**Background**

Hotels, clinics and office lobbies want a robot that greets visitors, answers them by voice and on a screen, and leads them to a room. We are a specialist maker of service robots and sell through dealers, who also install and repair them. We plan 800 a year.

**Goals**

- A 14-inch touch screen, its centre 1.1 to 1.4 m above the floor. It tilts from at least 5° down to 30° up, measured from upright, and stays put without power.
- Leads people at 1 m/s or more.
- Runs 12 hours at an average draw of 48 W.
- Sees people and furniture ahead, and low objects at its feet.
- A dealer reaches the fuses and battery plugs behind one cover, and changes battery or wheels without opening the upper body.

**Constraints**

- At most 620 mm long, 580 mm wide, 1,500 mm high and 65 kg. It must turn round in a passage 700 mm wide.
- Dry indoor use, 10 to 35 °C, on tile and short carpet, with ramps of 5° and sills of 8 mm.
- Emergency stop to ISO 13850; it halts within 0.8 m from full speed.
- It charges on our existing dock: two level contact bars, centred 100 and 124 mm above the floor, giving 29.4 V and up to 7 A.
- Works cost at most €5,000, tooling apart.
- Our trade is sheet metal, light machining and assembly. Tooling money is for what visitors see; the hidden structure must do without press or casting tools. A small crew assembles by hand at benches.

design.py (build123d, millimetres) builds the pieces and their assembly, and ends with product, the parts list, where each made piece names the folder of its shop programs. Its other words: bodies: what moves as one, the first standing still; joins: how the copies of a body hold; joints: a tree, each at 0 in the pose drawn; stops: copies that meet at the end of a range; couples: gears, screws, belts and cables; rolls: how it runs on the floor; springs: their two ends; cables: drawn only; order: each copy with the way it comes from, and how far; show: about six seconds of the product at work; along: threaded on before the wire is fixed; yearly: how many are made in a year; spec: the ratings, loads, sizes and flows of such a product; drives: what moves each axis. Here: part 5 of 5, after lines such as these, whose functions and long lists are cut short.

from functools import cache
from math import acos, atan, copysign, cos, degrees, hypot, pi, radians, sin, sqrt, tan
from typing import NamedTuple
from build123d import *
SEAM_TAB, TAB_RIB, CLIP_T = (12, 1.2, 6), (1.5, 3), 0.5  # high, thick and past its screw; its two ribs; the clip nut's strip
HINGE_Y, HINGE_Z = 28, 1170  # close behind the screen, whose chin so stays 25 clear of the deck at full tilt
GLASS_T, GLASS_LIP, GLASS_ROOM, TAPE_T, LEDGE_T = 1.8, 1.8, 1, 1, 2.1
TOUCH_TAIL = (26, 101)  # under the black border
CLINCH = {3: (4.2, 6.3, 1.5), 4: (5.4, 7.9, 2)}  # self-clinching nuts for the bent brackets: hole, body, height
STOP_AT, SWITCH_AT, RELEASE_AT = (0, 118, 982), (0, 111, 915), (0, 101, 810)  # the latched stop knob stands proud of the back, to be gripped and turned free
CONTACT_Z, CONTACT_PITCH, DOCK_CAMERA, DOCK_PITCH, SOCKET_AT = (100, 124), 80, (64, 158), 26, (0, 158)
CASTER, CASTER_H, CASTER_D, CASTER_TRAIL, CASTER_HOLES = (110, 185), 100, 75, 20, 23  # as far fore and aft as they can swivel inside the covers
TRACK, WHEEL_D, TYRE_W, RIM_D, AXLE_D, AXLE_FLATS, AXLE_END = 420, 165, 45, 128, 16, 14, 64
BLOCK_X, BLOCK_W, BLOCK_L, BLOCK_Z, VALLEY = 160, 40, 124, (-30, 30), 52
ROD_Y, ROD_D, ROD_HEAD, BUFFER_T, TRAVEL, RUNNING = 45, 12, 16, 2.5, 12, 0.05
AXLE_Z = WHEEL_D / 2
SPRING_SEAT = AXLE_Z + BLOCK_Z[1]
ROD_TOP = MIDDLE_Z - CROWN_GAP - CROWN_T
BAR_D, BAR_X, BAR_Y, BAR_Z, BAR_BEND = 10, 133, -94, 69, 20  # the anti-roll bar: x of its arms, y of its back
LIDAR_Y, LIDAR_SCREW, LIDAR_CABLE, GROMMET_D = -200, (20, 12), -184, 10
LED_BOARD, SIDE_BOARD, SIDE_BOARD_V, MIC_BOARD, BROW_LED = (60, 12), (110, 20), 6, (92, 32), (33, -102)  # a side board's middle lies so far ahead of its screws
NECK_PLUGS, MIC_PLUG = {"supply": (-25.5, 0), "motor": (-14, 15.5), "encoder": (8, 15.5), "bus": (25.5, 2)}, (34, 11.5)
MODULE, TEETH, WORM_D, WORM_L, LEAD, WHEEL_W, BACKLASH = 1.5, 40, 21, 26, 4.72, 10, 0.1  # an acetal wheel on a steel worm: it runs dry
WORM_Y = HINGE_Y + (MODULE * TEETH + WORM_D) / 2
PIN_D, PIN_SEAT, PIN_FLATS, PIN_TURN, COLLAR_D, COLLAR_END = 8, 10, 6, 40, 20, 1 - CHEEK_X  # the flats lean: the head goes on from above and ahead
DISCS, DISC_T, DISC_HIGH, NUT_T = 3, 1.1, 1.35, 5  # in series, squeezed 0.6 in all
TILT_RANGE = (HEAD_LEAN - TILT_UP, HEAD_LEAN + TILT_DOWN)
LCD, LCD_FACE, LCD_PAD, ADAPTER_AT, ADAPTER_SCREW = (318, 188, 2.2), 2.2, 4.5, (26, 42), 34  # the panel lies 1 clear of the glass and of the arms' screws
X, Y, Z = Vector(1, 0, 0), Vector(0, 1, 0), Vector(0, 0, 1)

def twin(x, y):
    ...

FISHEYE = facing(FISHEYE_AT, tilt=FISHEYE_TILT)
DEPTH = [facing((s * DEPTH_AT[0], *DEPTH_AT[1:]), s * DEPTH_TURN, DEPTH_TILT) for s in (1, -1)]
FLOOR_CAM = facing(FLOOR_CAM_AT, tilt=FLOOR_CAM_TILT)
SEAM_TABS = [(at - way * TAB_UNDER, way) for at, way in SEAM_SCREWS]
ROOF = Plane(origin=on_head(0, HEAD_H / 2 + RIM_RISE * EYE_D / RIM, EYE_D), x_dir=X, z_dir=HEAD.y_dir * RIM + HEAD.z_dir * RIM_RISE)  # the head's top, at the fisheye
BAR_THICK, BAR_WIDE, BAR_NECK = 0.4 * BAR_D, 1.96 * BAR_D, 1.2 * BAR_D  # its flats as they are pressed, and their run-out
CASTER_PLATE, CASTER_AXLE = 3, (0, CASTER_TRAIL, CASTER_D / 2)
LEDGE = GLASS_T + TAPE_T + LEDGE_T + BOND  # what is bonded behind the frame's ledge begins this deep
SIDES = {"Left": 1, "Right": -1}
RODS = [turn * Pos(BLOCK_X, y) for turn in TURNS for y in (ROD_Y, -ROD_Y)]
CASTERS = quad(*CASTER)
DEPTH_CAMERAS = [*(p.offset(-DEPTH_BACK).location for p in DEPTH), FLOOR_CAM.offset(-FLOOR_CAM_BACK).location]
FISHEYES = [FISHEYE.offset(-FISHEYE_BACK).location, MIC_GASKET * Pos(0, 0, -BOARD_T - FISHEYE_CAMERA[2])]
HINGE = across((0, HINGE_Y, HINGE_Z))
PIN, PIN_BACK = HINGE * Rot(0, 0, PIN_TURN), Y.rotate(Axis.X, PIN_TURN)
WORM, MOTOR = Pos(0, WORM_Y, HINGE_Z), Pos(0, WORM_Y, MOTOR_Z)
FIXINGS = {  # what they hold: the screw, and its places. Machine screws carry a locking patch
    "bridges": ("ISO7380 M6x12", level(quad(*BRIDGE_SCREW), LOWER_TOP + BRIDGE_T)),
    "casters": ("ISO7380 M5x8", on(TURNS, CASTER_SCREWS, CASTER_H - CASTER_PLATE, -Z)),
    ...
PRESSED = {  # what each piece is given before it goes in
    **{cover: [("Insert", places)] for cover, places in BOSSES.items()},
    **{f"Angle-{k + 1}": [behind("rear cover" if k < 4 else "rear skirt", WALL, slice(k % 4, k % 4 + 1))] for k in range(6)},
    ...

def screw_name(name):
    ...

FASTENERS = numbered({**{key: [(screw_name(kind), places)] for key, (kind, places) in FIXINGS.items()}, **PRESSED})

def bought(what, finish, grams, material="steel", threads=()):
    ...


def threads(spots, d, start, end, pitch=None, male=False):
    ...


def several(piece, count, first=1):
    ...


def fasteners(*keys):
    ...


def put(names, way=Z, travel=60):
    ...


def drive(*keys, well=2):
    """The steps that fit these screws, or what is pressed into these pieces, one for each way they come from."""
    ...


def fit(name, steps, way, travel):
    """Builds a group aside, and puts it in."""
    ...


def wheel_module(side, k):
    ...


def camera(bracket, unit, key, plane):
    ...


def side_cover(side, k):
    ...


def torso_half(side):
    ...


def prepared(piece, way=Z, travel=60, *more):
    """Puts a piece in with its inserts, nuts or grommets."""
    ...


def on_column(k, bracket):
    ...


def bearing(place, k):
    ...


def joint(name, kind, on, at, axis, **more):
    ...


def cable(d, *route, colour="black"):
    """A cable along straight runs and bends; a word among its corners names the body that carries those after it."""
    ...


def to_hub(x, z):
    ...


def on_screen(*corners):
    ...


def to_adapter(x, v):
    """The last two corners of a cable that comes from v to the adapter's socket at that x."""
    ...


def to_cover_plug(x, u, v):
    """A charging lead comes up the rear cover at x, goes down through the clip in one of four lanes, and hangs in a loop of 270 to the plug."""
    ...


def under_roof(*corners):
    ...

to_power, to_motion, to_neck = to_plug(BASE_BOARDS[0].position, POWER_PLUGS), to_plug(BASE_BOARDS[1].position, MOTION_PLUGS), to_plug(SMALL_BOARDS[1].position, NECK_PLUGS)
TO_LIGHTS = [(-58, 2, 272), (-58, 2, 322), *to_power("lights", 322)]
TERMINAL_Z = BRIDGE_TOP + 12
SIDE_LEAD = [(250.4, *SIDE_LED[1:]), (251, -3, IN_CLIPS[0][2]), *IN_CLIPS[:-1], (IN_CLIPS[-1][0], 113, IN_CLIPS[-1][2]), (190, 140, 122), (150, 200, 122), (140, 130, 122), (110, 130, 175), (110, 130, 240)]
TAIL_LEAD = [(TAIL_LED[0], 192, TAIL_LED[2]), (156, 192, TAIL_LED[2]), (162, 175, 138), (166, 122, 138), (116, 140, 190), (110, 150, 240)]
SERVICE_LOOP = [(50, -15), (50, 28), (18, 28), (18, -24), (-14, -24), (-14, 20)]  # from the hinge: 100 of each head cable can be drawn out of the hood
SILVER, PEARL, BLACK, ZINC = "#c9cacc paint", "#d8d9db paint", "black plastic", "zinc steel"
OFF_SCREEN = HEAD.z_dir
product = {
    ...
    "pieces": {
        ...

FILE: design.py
        "Clip nut": bought("spring steel U-clip nut M3, for a 1.2 mm panel", ZINC, 0.8, "spring steel", threads([(0, 0)], 3, -SEAM_TAB[1], -SEAM_TAB[1] - 2.5)),
        "Insert": {"bought": "INSERT M4x6"},

        **{f"Clinch nut M{d}": {"bought": f"CLINCH M{d}"} for d in CLINCH},
        **{screw_name(kind): {"bought": kind} for kind, _ in FIXINGS.values()},
    },
    "bodies": {
        "frame": ["Lower plate-1"],
        **{f"{side.lower()} suspension": [f"Wheel block-{k}", f"Axle clamp-{k}", f"Hub stator-{k}", f"Shoulder screw-{k}", f"Bar bush-{k}", *several("Bush", 2, 2 * k - 1), *fasteners(f"{side} axle")] for k, side in enumerate(SIDES, 1)},
        **{f"{side.lower()} wheel": [f"Hub rotor-{k}", f"Tyre-{k}"] for k, side in enumerate(SIDES, 1)},
        **{f"swivel {k}": [f"Caster fork-{k}"] for k in range(1, 5)},
        **{f"caster {k}": [f"Caster wheel-{k}"] for k in range(1, 5)},
        "head tilt": [  # the worm wheel goes with the head by friction only, and slips when a hand forces it
            *(f"{piece}-1" for piece in ("Hinge pin", "Stop finger", "Worm wheel", "Pressure plate", "Encoder hub", "Screen carrier", "Head frame", "Head back", "Glass tape", "Cover glass", "Display")),
            *(f"{piece}-1" for piece in ("Head camera", "Light sensor", "Display adapter", "Microphone gasket", "Microphone board", "Lens ring")),
            *(name for piece in ("Hinge bearing inner", "Clutch nut", "Head arm", "Display pad") for name in several(piece, 2)),
            *several("Disc spring", DISCS),
            "Top fisheye camera-1",
            *fasteners("encoder hub", "head arms", "adapter", "carrier", "chin", "head back", "forks", "Screen carrier-1"),
        ],
        "worm": ["Worm-1", "Coupling-1", "Tilt motor shaft-1", *several("Worm bearing inner", 2), *fasteners("coupling")],
        "stop button": ["Stop knob-1"],
    },
    "joins": [
        *([f"Bush-{k}", f"Wheel block-{(k + 1) // 2}", "glue"] for k in range(1, 5)),  # retaining compound
        *([f"{piece}-{k}", f"Guide rod-{k}", "press"] for piece in ("Buffer", "Foot buffer") for k in range(1, 5)),
        *([name, "Column-1", "press"] for piece in ("Clock pin", "Rest pin") for name in several(piece, 4)),
        *([name, f"{side} cheek-1", "press"] for k, side in enumerate(SIDES, 1) for name in (*several("Block dowel", 2, 2 * k - 1), f"Foot dowel-{k}")),
        *([name, piece, "press"] for piece in PRESSED for name in FASTENERS[piece]),  # inserts are melted in, nuts clinched, and grommets sprung in
        *([f"Hinge bearing outer-{k}", f"{side} cheek-1", "press"] for k, side in enumerate(SIDES, 1)),
        *([f"Worm bearing outer-{k}", f"Bearing block-{k}", "press"] for k in (1, 2)),
        *([name, "Hinge pin-1", "press"] for name in (*several("Hinge bearing inner", 2), "Stop finger-1")),
        *([name, "Worm-1", "press"] for name in several("Worm bearing inner", 2)),
        *([name, "Right cheek-1", "press"] for name in several("Stop pin", 2)),
        ["Lidar grommet-1", "Middle plate-1", "press"],
        *([name, "Rear skirt-1", "clamp"] for name in several("Clip nut", len(SEAM_TABS))),
        # From here on the glue is double-sided adhesive tape
        *([name, "Battery guard-1", "glue"] for name in several("Battery pad", 2)),
        *([name, "Screen carrier-1", "glue"] for name in several("Display pad", 2)),
        *([f"{piece}-1", "Head frame-1", "glue"] for piece in ("Glass tape", "Display", "Head camera", "Light sensor")),
        ["Cover glass-1", "Glass tape-1", "glue"],
        *(["Microphone gasket-1", name, "glue"] for name in ("Head back-1", "Microphone board-1")),
        *([name, "Visor-1", "glue"] for name in several("Depth window", 2)),
        *([f"{side} light guide-1", f"{side} side cover-1", "glue"] for side in SIDES),
        *([f"{side} tail lamp-1", "Rear cover-1", "glue"] for side in SIDES),
        ["Bumper-1", "Drum-1", "glue"],
        ["Fisheye window-1", "Drum-1", "glue"],
        ["Camera bezel-1", "Sensor ring-1", "glue"],
        ["Floor window-1", "Camera bezel-1", "glue"],
        ["Grille-1", "Chest panel-1", "glue"],
        ["Light lens-1", "Light cover-1", "glue"],
    ],
    "joints": [
        *(joint(f"{side.lower()} suspension", "slide", "frame", (s * BLOCK_X, ROD_Y, AXLE_Z), Z, range=[-TRAVEL, TRAVEL], holds_by="load") for side, s in SIDES.items()),
        *(joint(f"{side.lower()} wheel", "hinge", f"{side.lower()} suspension", (s * TRACK / 2, 0, AXLE_Z), X) for side, s in SIDES.items()),
        *(joint(f"swivel {k}", "hinge", "frame", (*at, CASTER_H - 12), Z) for k, at in enumerate(CASTERS, 1)),
        *(joint(f"caster {k}", "hinge", f"swivel {k}", Vector(*at) + CASTER_AXLE, X) for k, at in enumerate(CASTERS, 1)),
        joint("head tilt", "hinge", "frame", HINGE.position, X, range=list(TILT_RANGE)),  # the controller's range; the stop pins lie just past it
        joint("worm", "hinge", "frame", WORM.position, Z),
        joint("stop button", "slide", "frame", STOP_AT, -Y, range=[0, 4], holds_by=["Stop knob-1", "Stop switch-1"]),  # by the unit's own spring and latch, which aren't drawn
    ],
    "stops": [
        {"joint": f"{side.lower()} suspension", "at": at, "between": [f"Wheel block-{k}", f"{buffer}-{2 * k - 1}"]}
        for k, side in enumerate(SIDES, 1)
        for at, buffer in ((-TRAVEL, "Foot buffer"), (TRAVEL, "Buffer"))
    ],
    "couples": [{"follows": "worm", "drive": "head tilt", "ratio": -TEETH, "between": ["Worm-1", "Worm wheel-1"]}],
    "springs": [
        *(
            {"copy": f"Spring-{k}", "from": [f"{'left' if k < 3 else 'right'} suspension", list(place.position + SPRING_SEAT * Z)], "to": ["frame", list(place.position + ROD_TOP * Z)]}
            for k, place in enumerate(RODS, 1)
        ),
        {"copy": "Anti-roll bar-1", **{end: [f"{side.lower()} suspension", [s * (BAR_X + (BAR_D - BAR_THICK) / 2), 0, BAR_Z]] for end, (side, s) in zip(("from", "to"), SIDES.items())}},
    ],
    "rolls": {"along": [0, -1, 0], "wheels": [["left wheel", "Tyre-1"], ["right wheel", "Tyre-2"], *([f"caster {k}", f"Caster wheel-{k}"] for k in range(1, 5))]},
    "drives": [
        *({"joint": f"{side.lower()} wheel", "by": [f"Hub stator-{k}", f"Hub rotor-{k}"], "rated": 5, "peak": 12, "speed": 840} for k, side in enumerate(SIDES, 1)),  # 1.2 m/s; the driver is set to 7 N m at most, and to 5 when it brakes
        {"joint": "head tilt", "by": ["Tilt motor-1", "Tilt motor shaft-1"], "rated": 2, "peak": 4, "speed": 60},  # 0.2 N m x 40 x 0.25; the worm holds it unpowered
    ],
    # Rails. The battery, 21 to 29.4 V, through the 30 A fuse and the contactor: the wheels' driver, 2 x 15 A peak. Through the 10 A fuse: the power
    # board, whose transistor the power switch turns on softly. It gives the battery's own voltage at 2 A (stop relay; behind the stop button the neck
    # driver), 12 V 3 A (computer with display, amplifier; behind a 0.5 A PTC six light boards) and 5 V 3 A (USB hub with lidar and cameras, motion controller).
    # The stop button cuts the neck driver and the stop relay's input. The relay's instant contact opens the driver's quick-stop input, and it brakes
    # at 1.2 m/s2, in 1 s and 0.6 m; 1.5 s after the button the delayed contact drops the contactor, which also drops at once if the power fails.
    # The dropped contactor lays the driver's supply terminals on the brake resistor, and the motors feed that through the driver's diodes: 106 N at
    # 1.2 m/s (31 N m, so the casters stay down), and 15 N when the dead robot is pushed at 0.3 m/s. Only with the stop latched, the robot at rest and the
    # contactor's auxiliary contact closed do the brake relays pull in; each shorts one motor's phases, and it creeps at 0.1 m/s on a ramp of 5 degrees.
    # The release button opens both the resistor's circuit and those coils: while it is held the robot rolls free, with or without a battery.
    # Dock contacts and charge socket reach the battery's charge port, 29.4 V 7 A, through the cover's plug and each through a diode of its own.
    # Each hub motor has its phases, Hall sensors and encoder in one cable to the driver. The motion controller reads the stop button's second
    # contact, and speaks to both drivers and the battery over CAN, which is terminated in the battery and on the neck board. The neck driver has
    # the tilt motor, 0.5 A and 1 A peak, and its encoder. Display, touch layer, camera, light sensor, fisheye and microphones end on the adapter.
    # The battery's power leads and the charging leads are single; every other cable holds all its cores. Small plugs, ties and splices are left out
    "cables": [
        cable(6, (-52, 68, 129), (-52, 68, 165), (-92, 160, 165), (-92, 160, TERMINAL_Z), (-65, 160, TERMINAL_Z), colour="red"),  # battery to fuses
        cable(6, (-25, 160, TERMINAL_Z), (25, 160, TERMINAL_Z), colour="red"),  # fuses to contactor
        cable(6, (65, 160, TERMINAL_Z), (92, 160, TERMINAL_Z), (92, 120, 130), (49, 90, 147), (49, 54, 147), colour="red"),  # contactor to driver
        cable(6, (-38, 68, 129), (-38, 68, 165), (41, 120, 147), (41, 54, 147)),  # the driver's return
        cable(6, (49, 160, 142), (49, 160, 188), (60, 14, 262), (60, 14, 360), (60, 20, 400), (60, 20, RELEASE_AT[2]), (60, 72, RELEASE_AT[2]), (3.4, 72, RELEASE_AT[2])),  # contactor to the release button, and back
        cable(3, (47, 162, 142), (47, 162, 160), (80, 232, 140), (112, 232, 113), (112, 218, 113), colour="red"),  # on to the brake resistor
        cable(3, (112, 152, 113), (112, 132, 113), (100, 100, 140), (37, 80, 143), (37, 54, 145)),  # and from it to the driver's return
        cable(4, (-45, 160, 132), (-45, 160, 190), (-52, 16, 262), (-52, 16, 345), *to_power("battery", 345), colour="red"),
        cable(4, (-45, 68, 129), (-45, 68, 190), (-57, 13, 262), (-57, 13, 340), *to_power("battery", 340)),
        cable(3, (-85, 68, 129), (-85, 68, 184), (-5, 92, 184), (-5, 92, 147), (-5, 54, 147)),  # the battery's gauge
        cable(3, (-120, 72, 339), (-120, 72, 356), *to_power("relay", 356)),
        cable(2.5, (-140, 70, 310), (-166, 70, 310), (-166, 140, 310), (-166, 140, 262), (-100, 150, 250), (44, 158, 205), (44, 158, 142)),  # the coils of contactor and brake relays
        cable(2.5, (-140, 74, 310), (-161, 74, 310), (-161, 134, 310), (-161, 134, 256), (-100, 140, 240), (-1, 100, 200), (-1, 100, 150), (-1, 54, 150)),  # quick stop
        cable(2.5, (41, 160, 142), (41, 160, 171), (41, -160, 171), (41, -160, 140)),  # on to the brake relays' coils
        cable(2.5, (25, -160, TERMINAL_Z), (-25, -160, TERMINAL_Z)),
        *(cable(4, (s * 69, -8, 147), (s * 88, -8, 147), (s * 88, -160, 147), (s * 88, -160, TERMINAL_Z), (s * 65, -160, TERMINAL_Z)) for s in (1, -1)),  # each motor's phases to its brake relay
        cable(3, (-3, 255.4, 160), *to_cover_plug(-3, 1, -1), colour="red"),  # the charge socket's leads
        cable(3, (3, 255.4, 160), *to_cover_plug(3, -1, -1)),
        cable(3, (-26, 270.8, 124), (-13, 270.8, 124), (-13, 258.6, 170), *to_cover_plug(-13, -1, 1), colour="red"),  # the contacts' leads
        cable(3, (26, 270.8, 100), (8, 270.8, 100), (-17, 258.6, 140), *to_cover_plug(-17, 1, 1)),
        *(cable(3, (x, 218, 209), (x, 199, 209), (x, 199, TERMINAL_Z), colour="red") for x in (6, -6)),  # from the cover's socket to the diodes
        *(cable(3, (x, 185, TERMINAL_Z), (x, 185, 178), (15 + x / 3, 68, 178), (15 + x / 3, 68, 129), colour="red") for x in (6, -6)),
        *(cable(3, (x, 218, 209), (x, 200, 209), (lane, 150, 184), (lane, 68, 184), (lane, 68, 129)) for x, lane in ((-11, 22), (11, 27))),  # their returns
        *(cable(5, (s * 69, 0, 147), (s * 100, 0, 147), (s * 124, 36, 147), (s * 124, 36, 104), f"{side.lower()} suspension", (s * 122, 0, AXLE_Z), (s * 176, 0, AXLE_Z)) for side, s in SIDES.items()),
        cable(3, (3, 54, 147), (3, 74, 147), (3, 74, 200), (56, 4, 265), (56, 4, 330), *to_motion("wheels", 330)),
        cable(3, *to_power("motion", 334)[::-1], *to_motion("supply", 334)),
        cable(3, (-40, -77, 308), (-40, -56, 308), (-40, -56, 330), *to_power("hub", 330)),
        cable(4, (-62, 63, 311), (-62, 36, 311), (-62, 36, 352), *to_power("computer", 352)),
        cable(4, (30, 63, 311), (30, -40, 311), (40, -60, 308), (40, -77, 308)),  # computer to hub
        cable(3, (62, 63, 311), (62, 42, 311), (72, 34, 335), *to_motion("computer", 335)),
        cable(2.5, (0, 80, SWITCH_AT[2]), (0, 63, SWITCH_AT[2]), (-61, 63, SWITCH_AT[2]), (-61, 24, 900), (-61, 24, 384), *to_power("switch", 384)),  # it carries only the transistor's gate current
        *(cable(3, *(tuple((place * Pos(37, 0, z)).position) for z in (-5, -24)), *to_hub(x, z)) for place, x, z in zip(DEPTH_CAMERAS, (42, -42, 28), (258, 258, 277))),
        cable(3, (0, LIDAR_CABLE, 217), (0, LIDAR_CABLE, 250), *to_hub(0, 275)),
        cable(3, *(tuple((FISHEYES[0] * Pos(x, 0, 5)).position) for x in (13, 36)), (36, -92, 150), (14, -92, 245), *to_hub(14, 250)),
        # The leads of the rear and side covers have a loop over the rear bridge, so that each cover can be drawn off by 200 and unplugged.
        *(cable(3, (x, 262, z), (x, 236, z), (2 * x, 205, 152), (2 * x, 100, 152), (1.5 * x, 150, 200), (1.5 * x, 150, 255), *to_hub(port, 255)) for (x, z), port in zip(twin(*DOCK_CAMERA), (-14, -28))),
        *(cable(3, *((s * x, y, z) for x, y, z in SIDE_LEAD), *TO_LIGHTS) for s in (1, -1)),
        *(cable(3, *((s * x, y, z) for x, y, z in TAIL_LEAD), *TO_LIGHTS) for s in (1, -1)),
        *(cable(3, (x, y, 1020), (x, -90, 1026), (x / 16, -76, 1026), (x / 16, -76, 1006), (-60, -24, 1006), (-60, -24, 338), *to_power("lights", 338)) for x, y in twin(*BROW_LED)),
        cable(3, (-22, -62, 637), (-22, -62, 662), (-48, -20, 662), (-48, -20, 360), *to_power("amplifier", 360)),
        cable(3, (22, -62, 637), (22, -62, 662), (48, -20, 662), (48, -20, 400), (48, 56, 400), (-44, 58, 380), (-44, 42, 340), (-44, 42, 311), (-44, 63, 311)),  # sound from the computer
        cable(2.5, (-22, -58, 637), (-22, -58, 680), (-48, -4, 690), (-48, -4, 960), (-74, -30, 977), (-74, -56, 977), (-59, -56, 977)),  # to the speakers
        cable(3, *to_neck("supply", 886)[::-1], (-56, -10, 886), (-56, -10, 368), *to_power("neck", 368)),
        cable(3, *to_neck("bus", 886)[::-1], (58, -10, 886), (58, -10, 342), *to_motion("neck", 342)),
        *(cable(2.5, (s * 3, STOP_AT[1] - 39, STOP_AT[2]), (s * 3, 62, STOP_AT[2]), (s * 62, 62, STOP_AT[2]), (s * 62, 4, 975), (s * 62, 4, 376), *end("stop", 376)) for s, end in ((-1, to_power), (1, to_motion))),
        cable(2.5, (-8, WORM_Y, 1056), (-8, 46, 1056), (-46, 46, 1056), (-46, 46, 1000), (-54, 18, 965), (-54, 18, 895), (-54, -46.5, 895), *to_neck("motor", 895)),
        cable(2.5, (-39.5, HINGE_Y + 13, HINGE_Z), (-39.5, 61, HINGE_Z), (-39.5, 61, 1070), (-42, 55, 1050), (-42, 55, 1000), (-47, 23, 965), (-47, 23, 905), (-47, -46.5, 905), *to_neck("encoder", 905)),
        *(
            cable(
                d, (x, 63, 311), (x, y - 44, 311), (50, y - 44, 360), (50, y - 44, 965), (44, y - 6, 1010), (44, y - 6, 1056), (40, y, 1090), (40, y + 8, 1130),
                *((lane, HINGE_Y + u, HINGE_Z + w) for u, w in SERVICE_LOOP), "head tilt", *on_screen((lane, -12, 18)), *to_adapter(socket, 8),
            )
            for d, x, y, lane, socket in ((4, 49.5, 59.5, 46, 17), (3, 44, 64, 40.5, 0))  # data, 12 V
        ),
        cable(1, "head tilt", *on_screen((ADAPTER_AT[0] - 17, 8, LEDGE + LCD[2])), *to_adapter(-17, 8)),  # the display's flat cable
        cable(0.5, "head tilt", *on_screen((*TOUCH_TAIL, GLASS_T)), *to_adapter(0, TOUCH_TAIL[1])),  # the touch layer's flat cable
        *(cable(1, "head tilt", *on_screen((x, v, 6), (-52, v, 6), (-52, v, 18)), *to_adapter(-12, 84)) for x, v in ((-56, 97), (-46, 101))),  # camera, light sensor
        cable(2, "head tilt", *under_roof((13, 0, -12), (80, 0, -12), (80, -4, -45)), *to_adapter(12, 84)),  # fisheye; both are long enough to lay the rear cover aside
        cable(2, "head tilt", *under_roof((-MIC_PLUG[0], MIC_PLUG[1], -7), (-MIC_PLUG[0], MIC_PLUG[1], -68), (-70, -12, -60)), *to_adapter(-7, 78)),  # microphones
    ],
    "order": [
        put("Lower plate-1"),
        put(several("Caster bridge", 2)),
        *drive("bridges"),
        *(put([f"Caster {part}-{k}" for part in ("plate", "fork", "wheel")], -Z, 60) for k in range(1, 5)),
        *drive("casters"),
        put(several("Post", 4)),
        *drive("posts"),
        *prepared("Battery guard-1", Z, 190, put(several("Battery pad", 2), -Z, 100)),
        *drive("guard"),
        put(several("Bar bearing", 2)),
        *fit("anti-roll bar", [put("Anti-roll bar-1"), put("Bar bush-1", X, 10), put("Bar bush-2", -X, 10)], Z, 180),
        put(several("Bar bearing", 2, 3)),
        *drive("bar bearings"),
        put(["Wheel driver-1", "Contactor-1", "Fuse box-1", "Charge diodes-1", "Brake resistor-1", *several("Brake relay", 2)], Z, 140),
        *drive("driver", "relays and fuses", "diodes", "resistor"),
        *camera("Fisheye bracket-1", "Fisheye camera-1", "fisheye", FISHEYE),
        *(step for name in several("Angle", 2) for step in prepared(name)),
        *drive("fisheye bracket", "lower angles"),
        *fit("middle deck", [put("Middle plate-1"), *(step for name in several("Angle", 2, 3) for step in prepared(name, -Z)), put("Cover socket-1", -Z), *drive("middle angles", "cover socket")], Z, 60),
        # Wheel units and battery go into the bare chassis while it stands on its trestle; in service they come out below on a lift table,
        # the battery first: the anti-roll bar's screws are reached from its bay.
        *wheel_module("Left", 1),
        *wheel_module("Right", 2),
        put("Battery-1", -Z, 110),
        put("Battery tray-1", -Z, 20),
        *drive("tray"),
        *prepared("Drum-1", -Y, 420, put("Fisheye window-1", FISHEYE.z_dir, 30)),
        put("Bumper-1", -Y, 160),
        put(several("Limiter", 3), -Z, 10),
        put("Lidar-1", -Y, 110),
        *drive("drum", "bumper", "lidar"),
        *camera("Depth bracket-1", "Depth camera-1", "depth camera 1", DEPTH[0]),
        *camera("Depth bracket-2", "Depth camera-2", "depth camera 2", DEPTH[1]),
        *camera("Floor camera bracket-1", "Depth camera-3", "depth camera 3", FLOOR_CAM),
        *drive("depth brackets", "floor camera bracket"),
        put(["Lidar grommet-1", *several("Deck spacer", 4)]),
        *prepared(
            "Upper plate-1", Z, 100,
            *fit("column", [put("Column-1"), put(several("Clock pin", 2), -Z, 15), put(several("Clock pin", 2, 3), Z, 15)], Z, 60),
            *prepared("Ring bracket-1", -Z), *prepared("Ring bracket-2", -Z), *drive("column foot", "ring brackets"),
        ),
        *(step for name in several("Angle", 2, 5) for step in prepared(name)),
        put("Skirt angle-1"),
        put(["Computer-1", "USB hub-1", "Stop relay-1", *several("Board spacer", 8)]),
        put(["Power board-1", "Motion board-1"]),
        *drive("upper plate", "upper angles", "deck units", "base boards"),
        put("Sensor ring-1", Z, 840),
        *fit("visor", [put("Visor-1"), *(put(f"Depth window-{k}", plane.z_dir, 30) for k, plane in enumerate(DEPTH, 1))], -Y, 150),
        *fit("bezel", [put("Camera bezel-1"), put("Floor window-1", FLOOR_CAM.z_dir, 30)], -Y, 30),
        put("Rear ring-1", Y, 170),
        *drive("ring", "ring ends", "visor", "rear ring"),
        *side_cover("Left", 1),
        *side_cover("Right", 2),
        *on_column(1, "Shelf-1"),
        *on_column(2, "Shell bracket-1"),
        put(several("Board spacer", 4, 9)),
        put("Amplifier-1"),
        *drive("amplifier"),
        *on_column(3, "Shell bracket-2"),
        put(several("Board spacer", 4, 13)),
        put("Neck board-1"),
        *drive("neck board"),
        *on_column(4, "Shell bracket-3"),
        put("Speaker box-1"),
        *drive("speakers"),
        *prepared("Chest panel-1", -Y, 80, put("Grille-1", -Y, 40)),
        *drive("chest panel"),
        *fit("shoulders", [
            put("Shoulder plate-1"),
            *drive("Shoulder plate-1"),
            *fit("yoke", [
                put("Hinge pin-1"),
                put("Stop finger-1", PIN_BACK, 30),
                *(put(name, X, 80) for name in ("Worm wheel-1", "Pressure plate-1", *several("Disc spring", DISCS), *several("Clutch nut", 2))),
                *fit("left cheek", [put("Left cheek-1"), put(bearing("Hinge", 1), -X, 15), put("Foot dowel-1", -Z, 12)], X, 60),
                *fit("right cheek", [put("Right cheek-1"), put(bearing("Hinge", 2), X, 15), put(several("Stop pin", 2), X, 20), put("Foot dowel-2", -Z, 12)], -X, 60),
                *fit("worm drive", [
                    put("Motor cradle-1"),
                    *drive("Motor cradle-1"),
                    put(["Tilt motor-1", "Tilt motor shaft-1"], -Z, 20),
                    *drive("motor"),
                    put("Coupling-1", Z, 12),
                    *fit("worm", [
                        put("Worm-1"),
                        *fit("lower bearing", [put("Bearing block-1"), put(bearing("Worm", 1), Z, 10)], -Z, 30),
                        *fit("upper bearing", [put("Bearing block-2"), put(bearing("Worm", 2), -Z, 10)], Z, 15),
                    ], Z, 20),
                    *drive("coupling"),
                ], Y, 40),
                *(put(several("Block dowel", 2, k), way, 20) for k, way in ((1, X), (3, -X))),
                put(["Encoder-1", "Encoder hub-1"], -X, 45),
                *drive("bearing blocks", "cradle", "encoder", "encoder hub"),
            ], Z, 20),
            *drive("cheeks"),
            put(several("Light spacer", 4), Z, 10),
            put(several("Light board", 2), Z, 10),
            *drive("brow lights"),
            *prepared("Light cover-1", Z, 60, put("Light lens-1", Z, 40)),
            *drive("light cover"),
        ], Z, 60),
        *drive("column head"),
        {"group": "deck", "steps": [put("Deck-1"), *drive("Deck-1")]},
        {"put": ["@deck"], "path": [[0, 0, 22], [0, -230, 0]]},
        *drive("deck"),
        *torso_half("Left"),
        *torso_half("Right"),
        *fit("back", [put("Back panel-1"), put(["Stop switch-1", "Stop knob-1"], Y), put(["Power switch-1", "Release button-1"], Y), put(["Stop switch nut-1", "Power switch nut-1", "Release button nut-1"], -Y, 45)], Y, 90),
        *drive("back panel", well=40),
        *prepared("Apron-1", -Y, 140),
        *drive("apron"),
        put("Front skirt-1", -Y, 300),
        *fit("rear skirt", [put("Rear skirt-1"), put(several("Clip nut", len(SEAM_TABS)), -Y, 15)], Y, 300),
        put("Neck rear-1", Y, 100),
        *prepared("Neck front-1", -Y, 100),
        *drive("skirt seams"),
        *drive("rear skirt", "neck rear", "neck front", well=55),
        # The head is held just off its pin while its two cables are drawn out of the hood and plugged in through its mouth.
        *fit("head", [
            put("Head frame-1"),
            put(["Display-1", "Head camera-1", "Light sensor-1"], -OFF_SCREEN, 30),
            put("Glass tape-1", OFF_SCREEN, 10),
            put("Cover glass-1", OFF_SCREEN, 10),
            *fit("carrier", [
                put("Screen carrier-1"),
                *drive("Screen carrier-1"),
                put([*several("Head arm", 2), "Display adapter-1"], -OFF_SCREEN, 20),
                put(several("Display pad", 2), OFF_SCREEN, 10),
                *drive("head arms", "adapter"),
            ], -OFF_SCREEN, 40),
            *drive("carrier", "chin"),
            *fit("head back", [
                put("Head back-1"),
                *(put(name, -ROOF.z_dir, 15) for name in ("Microphone gasket-1", "Microphone board-1", "Top fisheye camera-1")),
                put("Lens ring-1", ROOF.z_dir, 10),
            ], Y, 130),
            *drive("head back", well=45),
        ], Z.rotate(Axis.X, PIN_TURN), 110),
        *drive("forks"),
        # The rear cover is wired on the bench, goes on last and comes off alone: behind it lie the fuses and the battery's plugs. It stands 200 off while it is plugged in.
        put("Cover plug-1", -Z, 15),
        *fit("rear", [
            put("Rear cover-1"),
            put([*several("Charging contact", 2), "Charge socket-1", "Left tail lamp-1", "Right tail lamp-1"], Y),
            put([*several("Docking camera", 2), *several("Tail light board", 2), *several("Contact sleeve", 4), "Charge socket nut-1", "Harness clip-1"], -Y),
            *drive("contacts", "docking cameras", "tail lights", "harness clip"),
            *(put(several(piece, count), -Y, 10) for piece, count in (("Ring terminal", 2), ("Spring washer", 4), ("Contact nut", 4))),
        ], Y, 180),
        *drive("rear cover", well=20),
    ],
    "show": [
        {"move": {"roll": 500, "head tilt": 8}, "seconds": 2},
        {"light": True, "seconds": 0.5},
        {"move": {"head tilt": TILT_RANGE[1] - 3}, "seconds": 1},
        {"move": {"head tilt": TILT_RANGE[0] + 2}, "seconds": 1.2},
        {"move": {"roll": 900, "head tilt": 0}, "seconds": 1.5},
    ],
    "spec": {"size": [558, 525, 1350], "grams": 56000, "volts": 25.2, "watts": 48, "run_hours": 12},
}
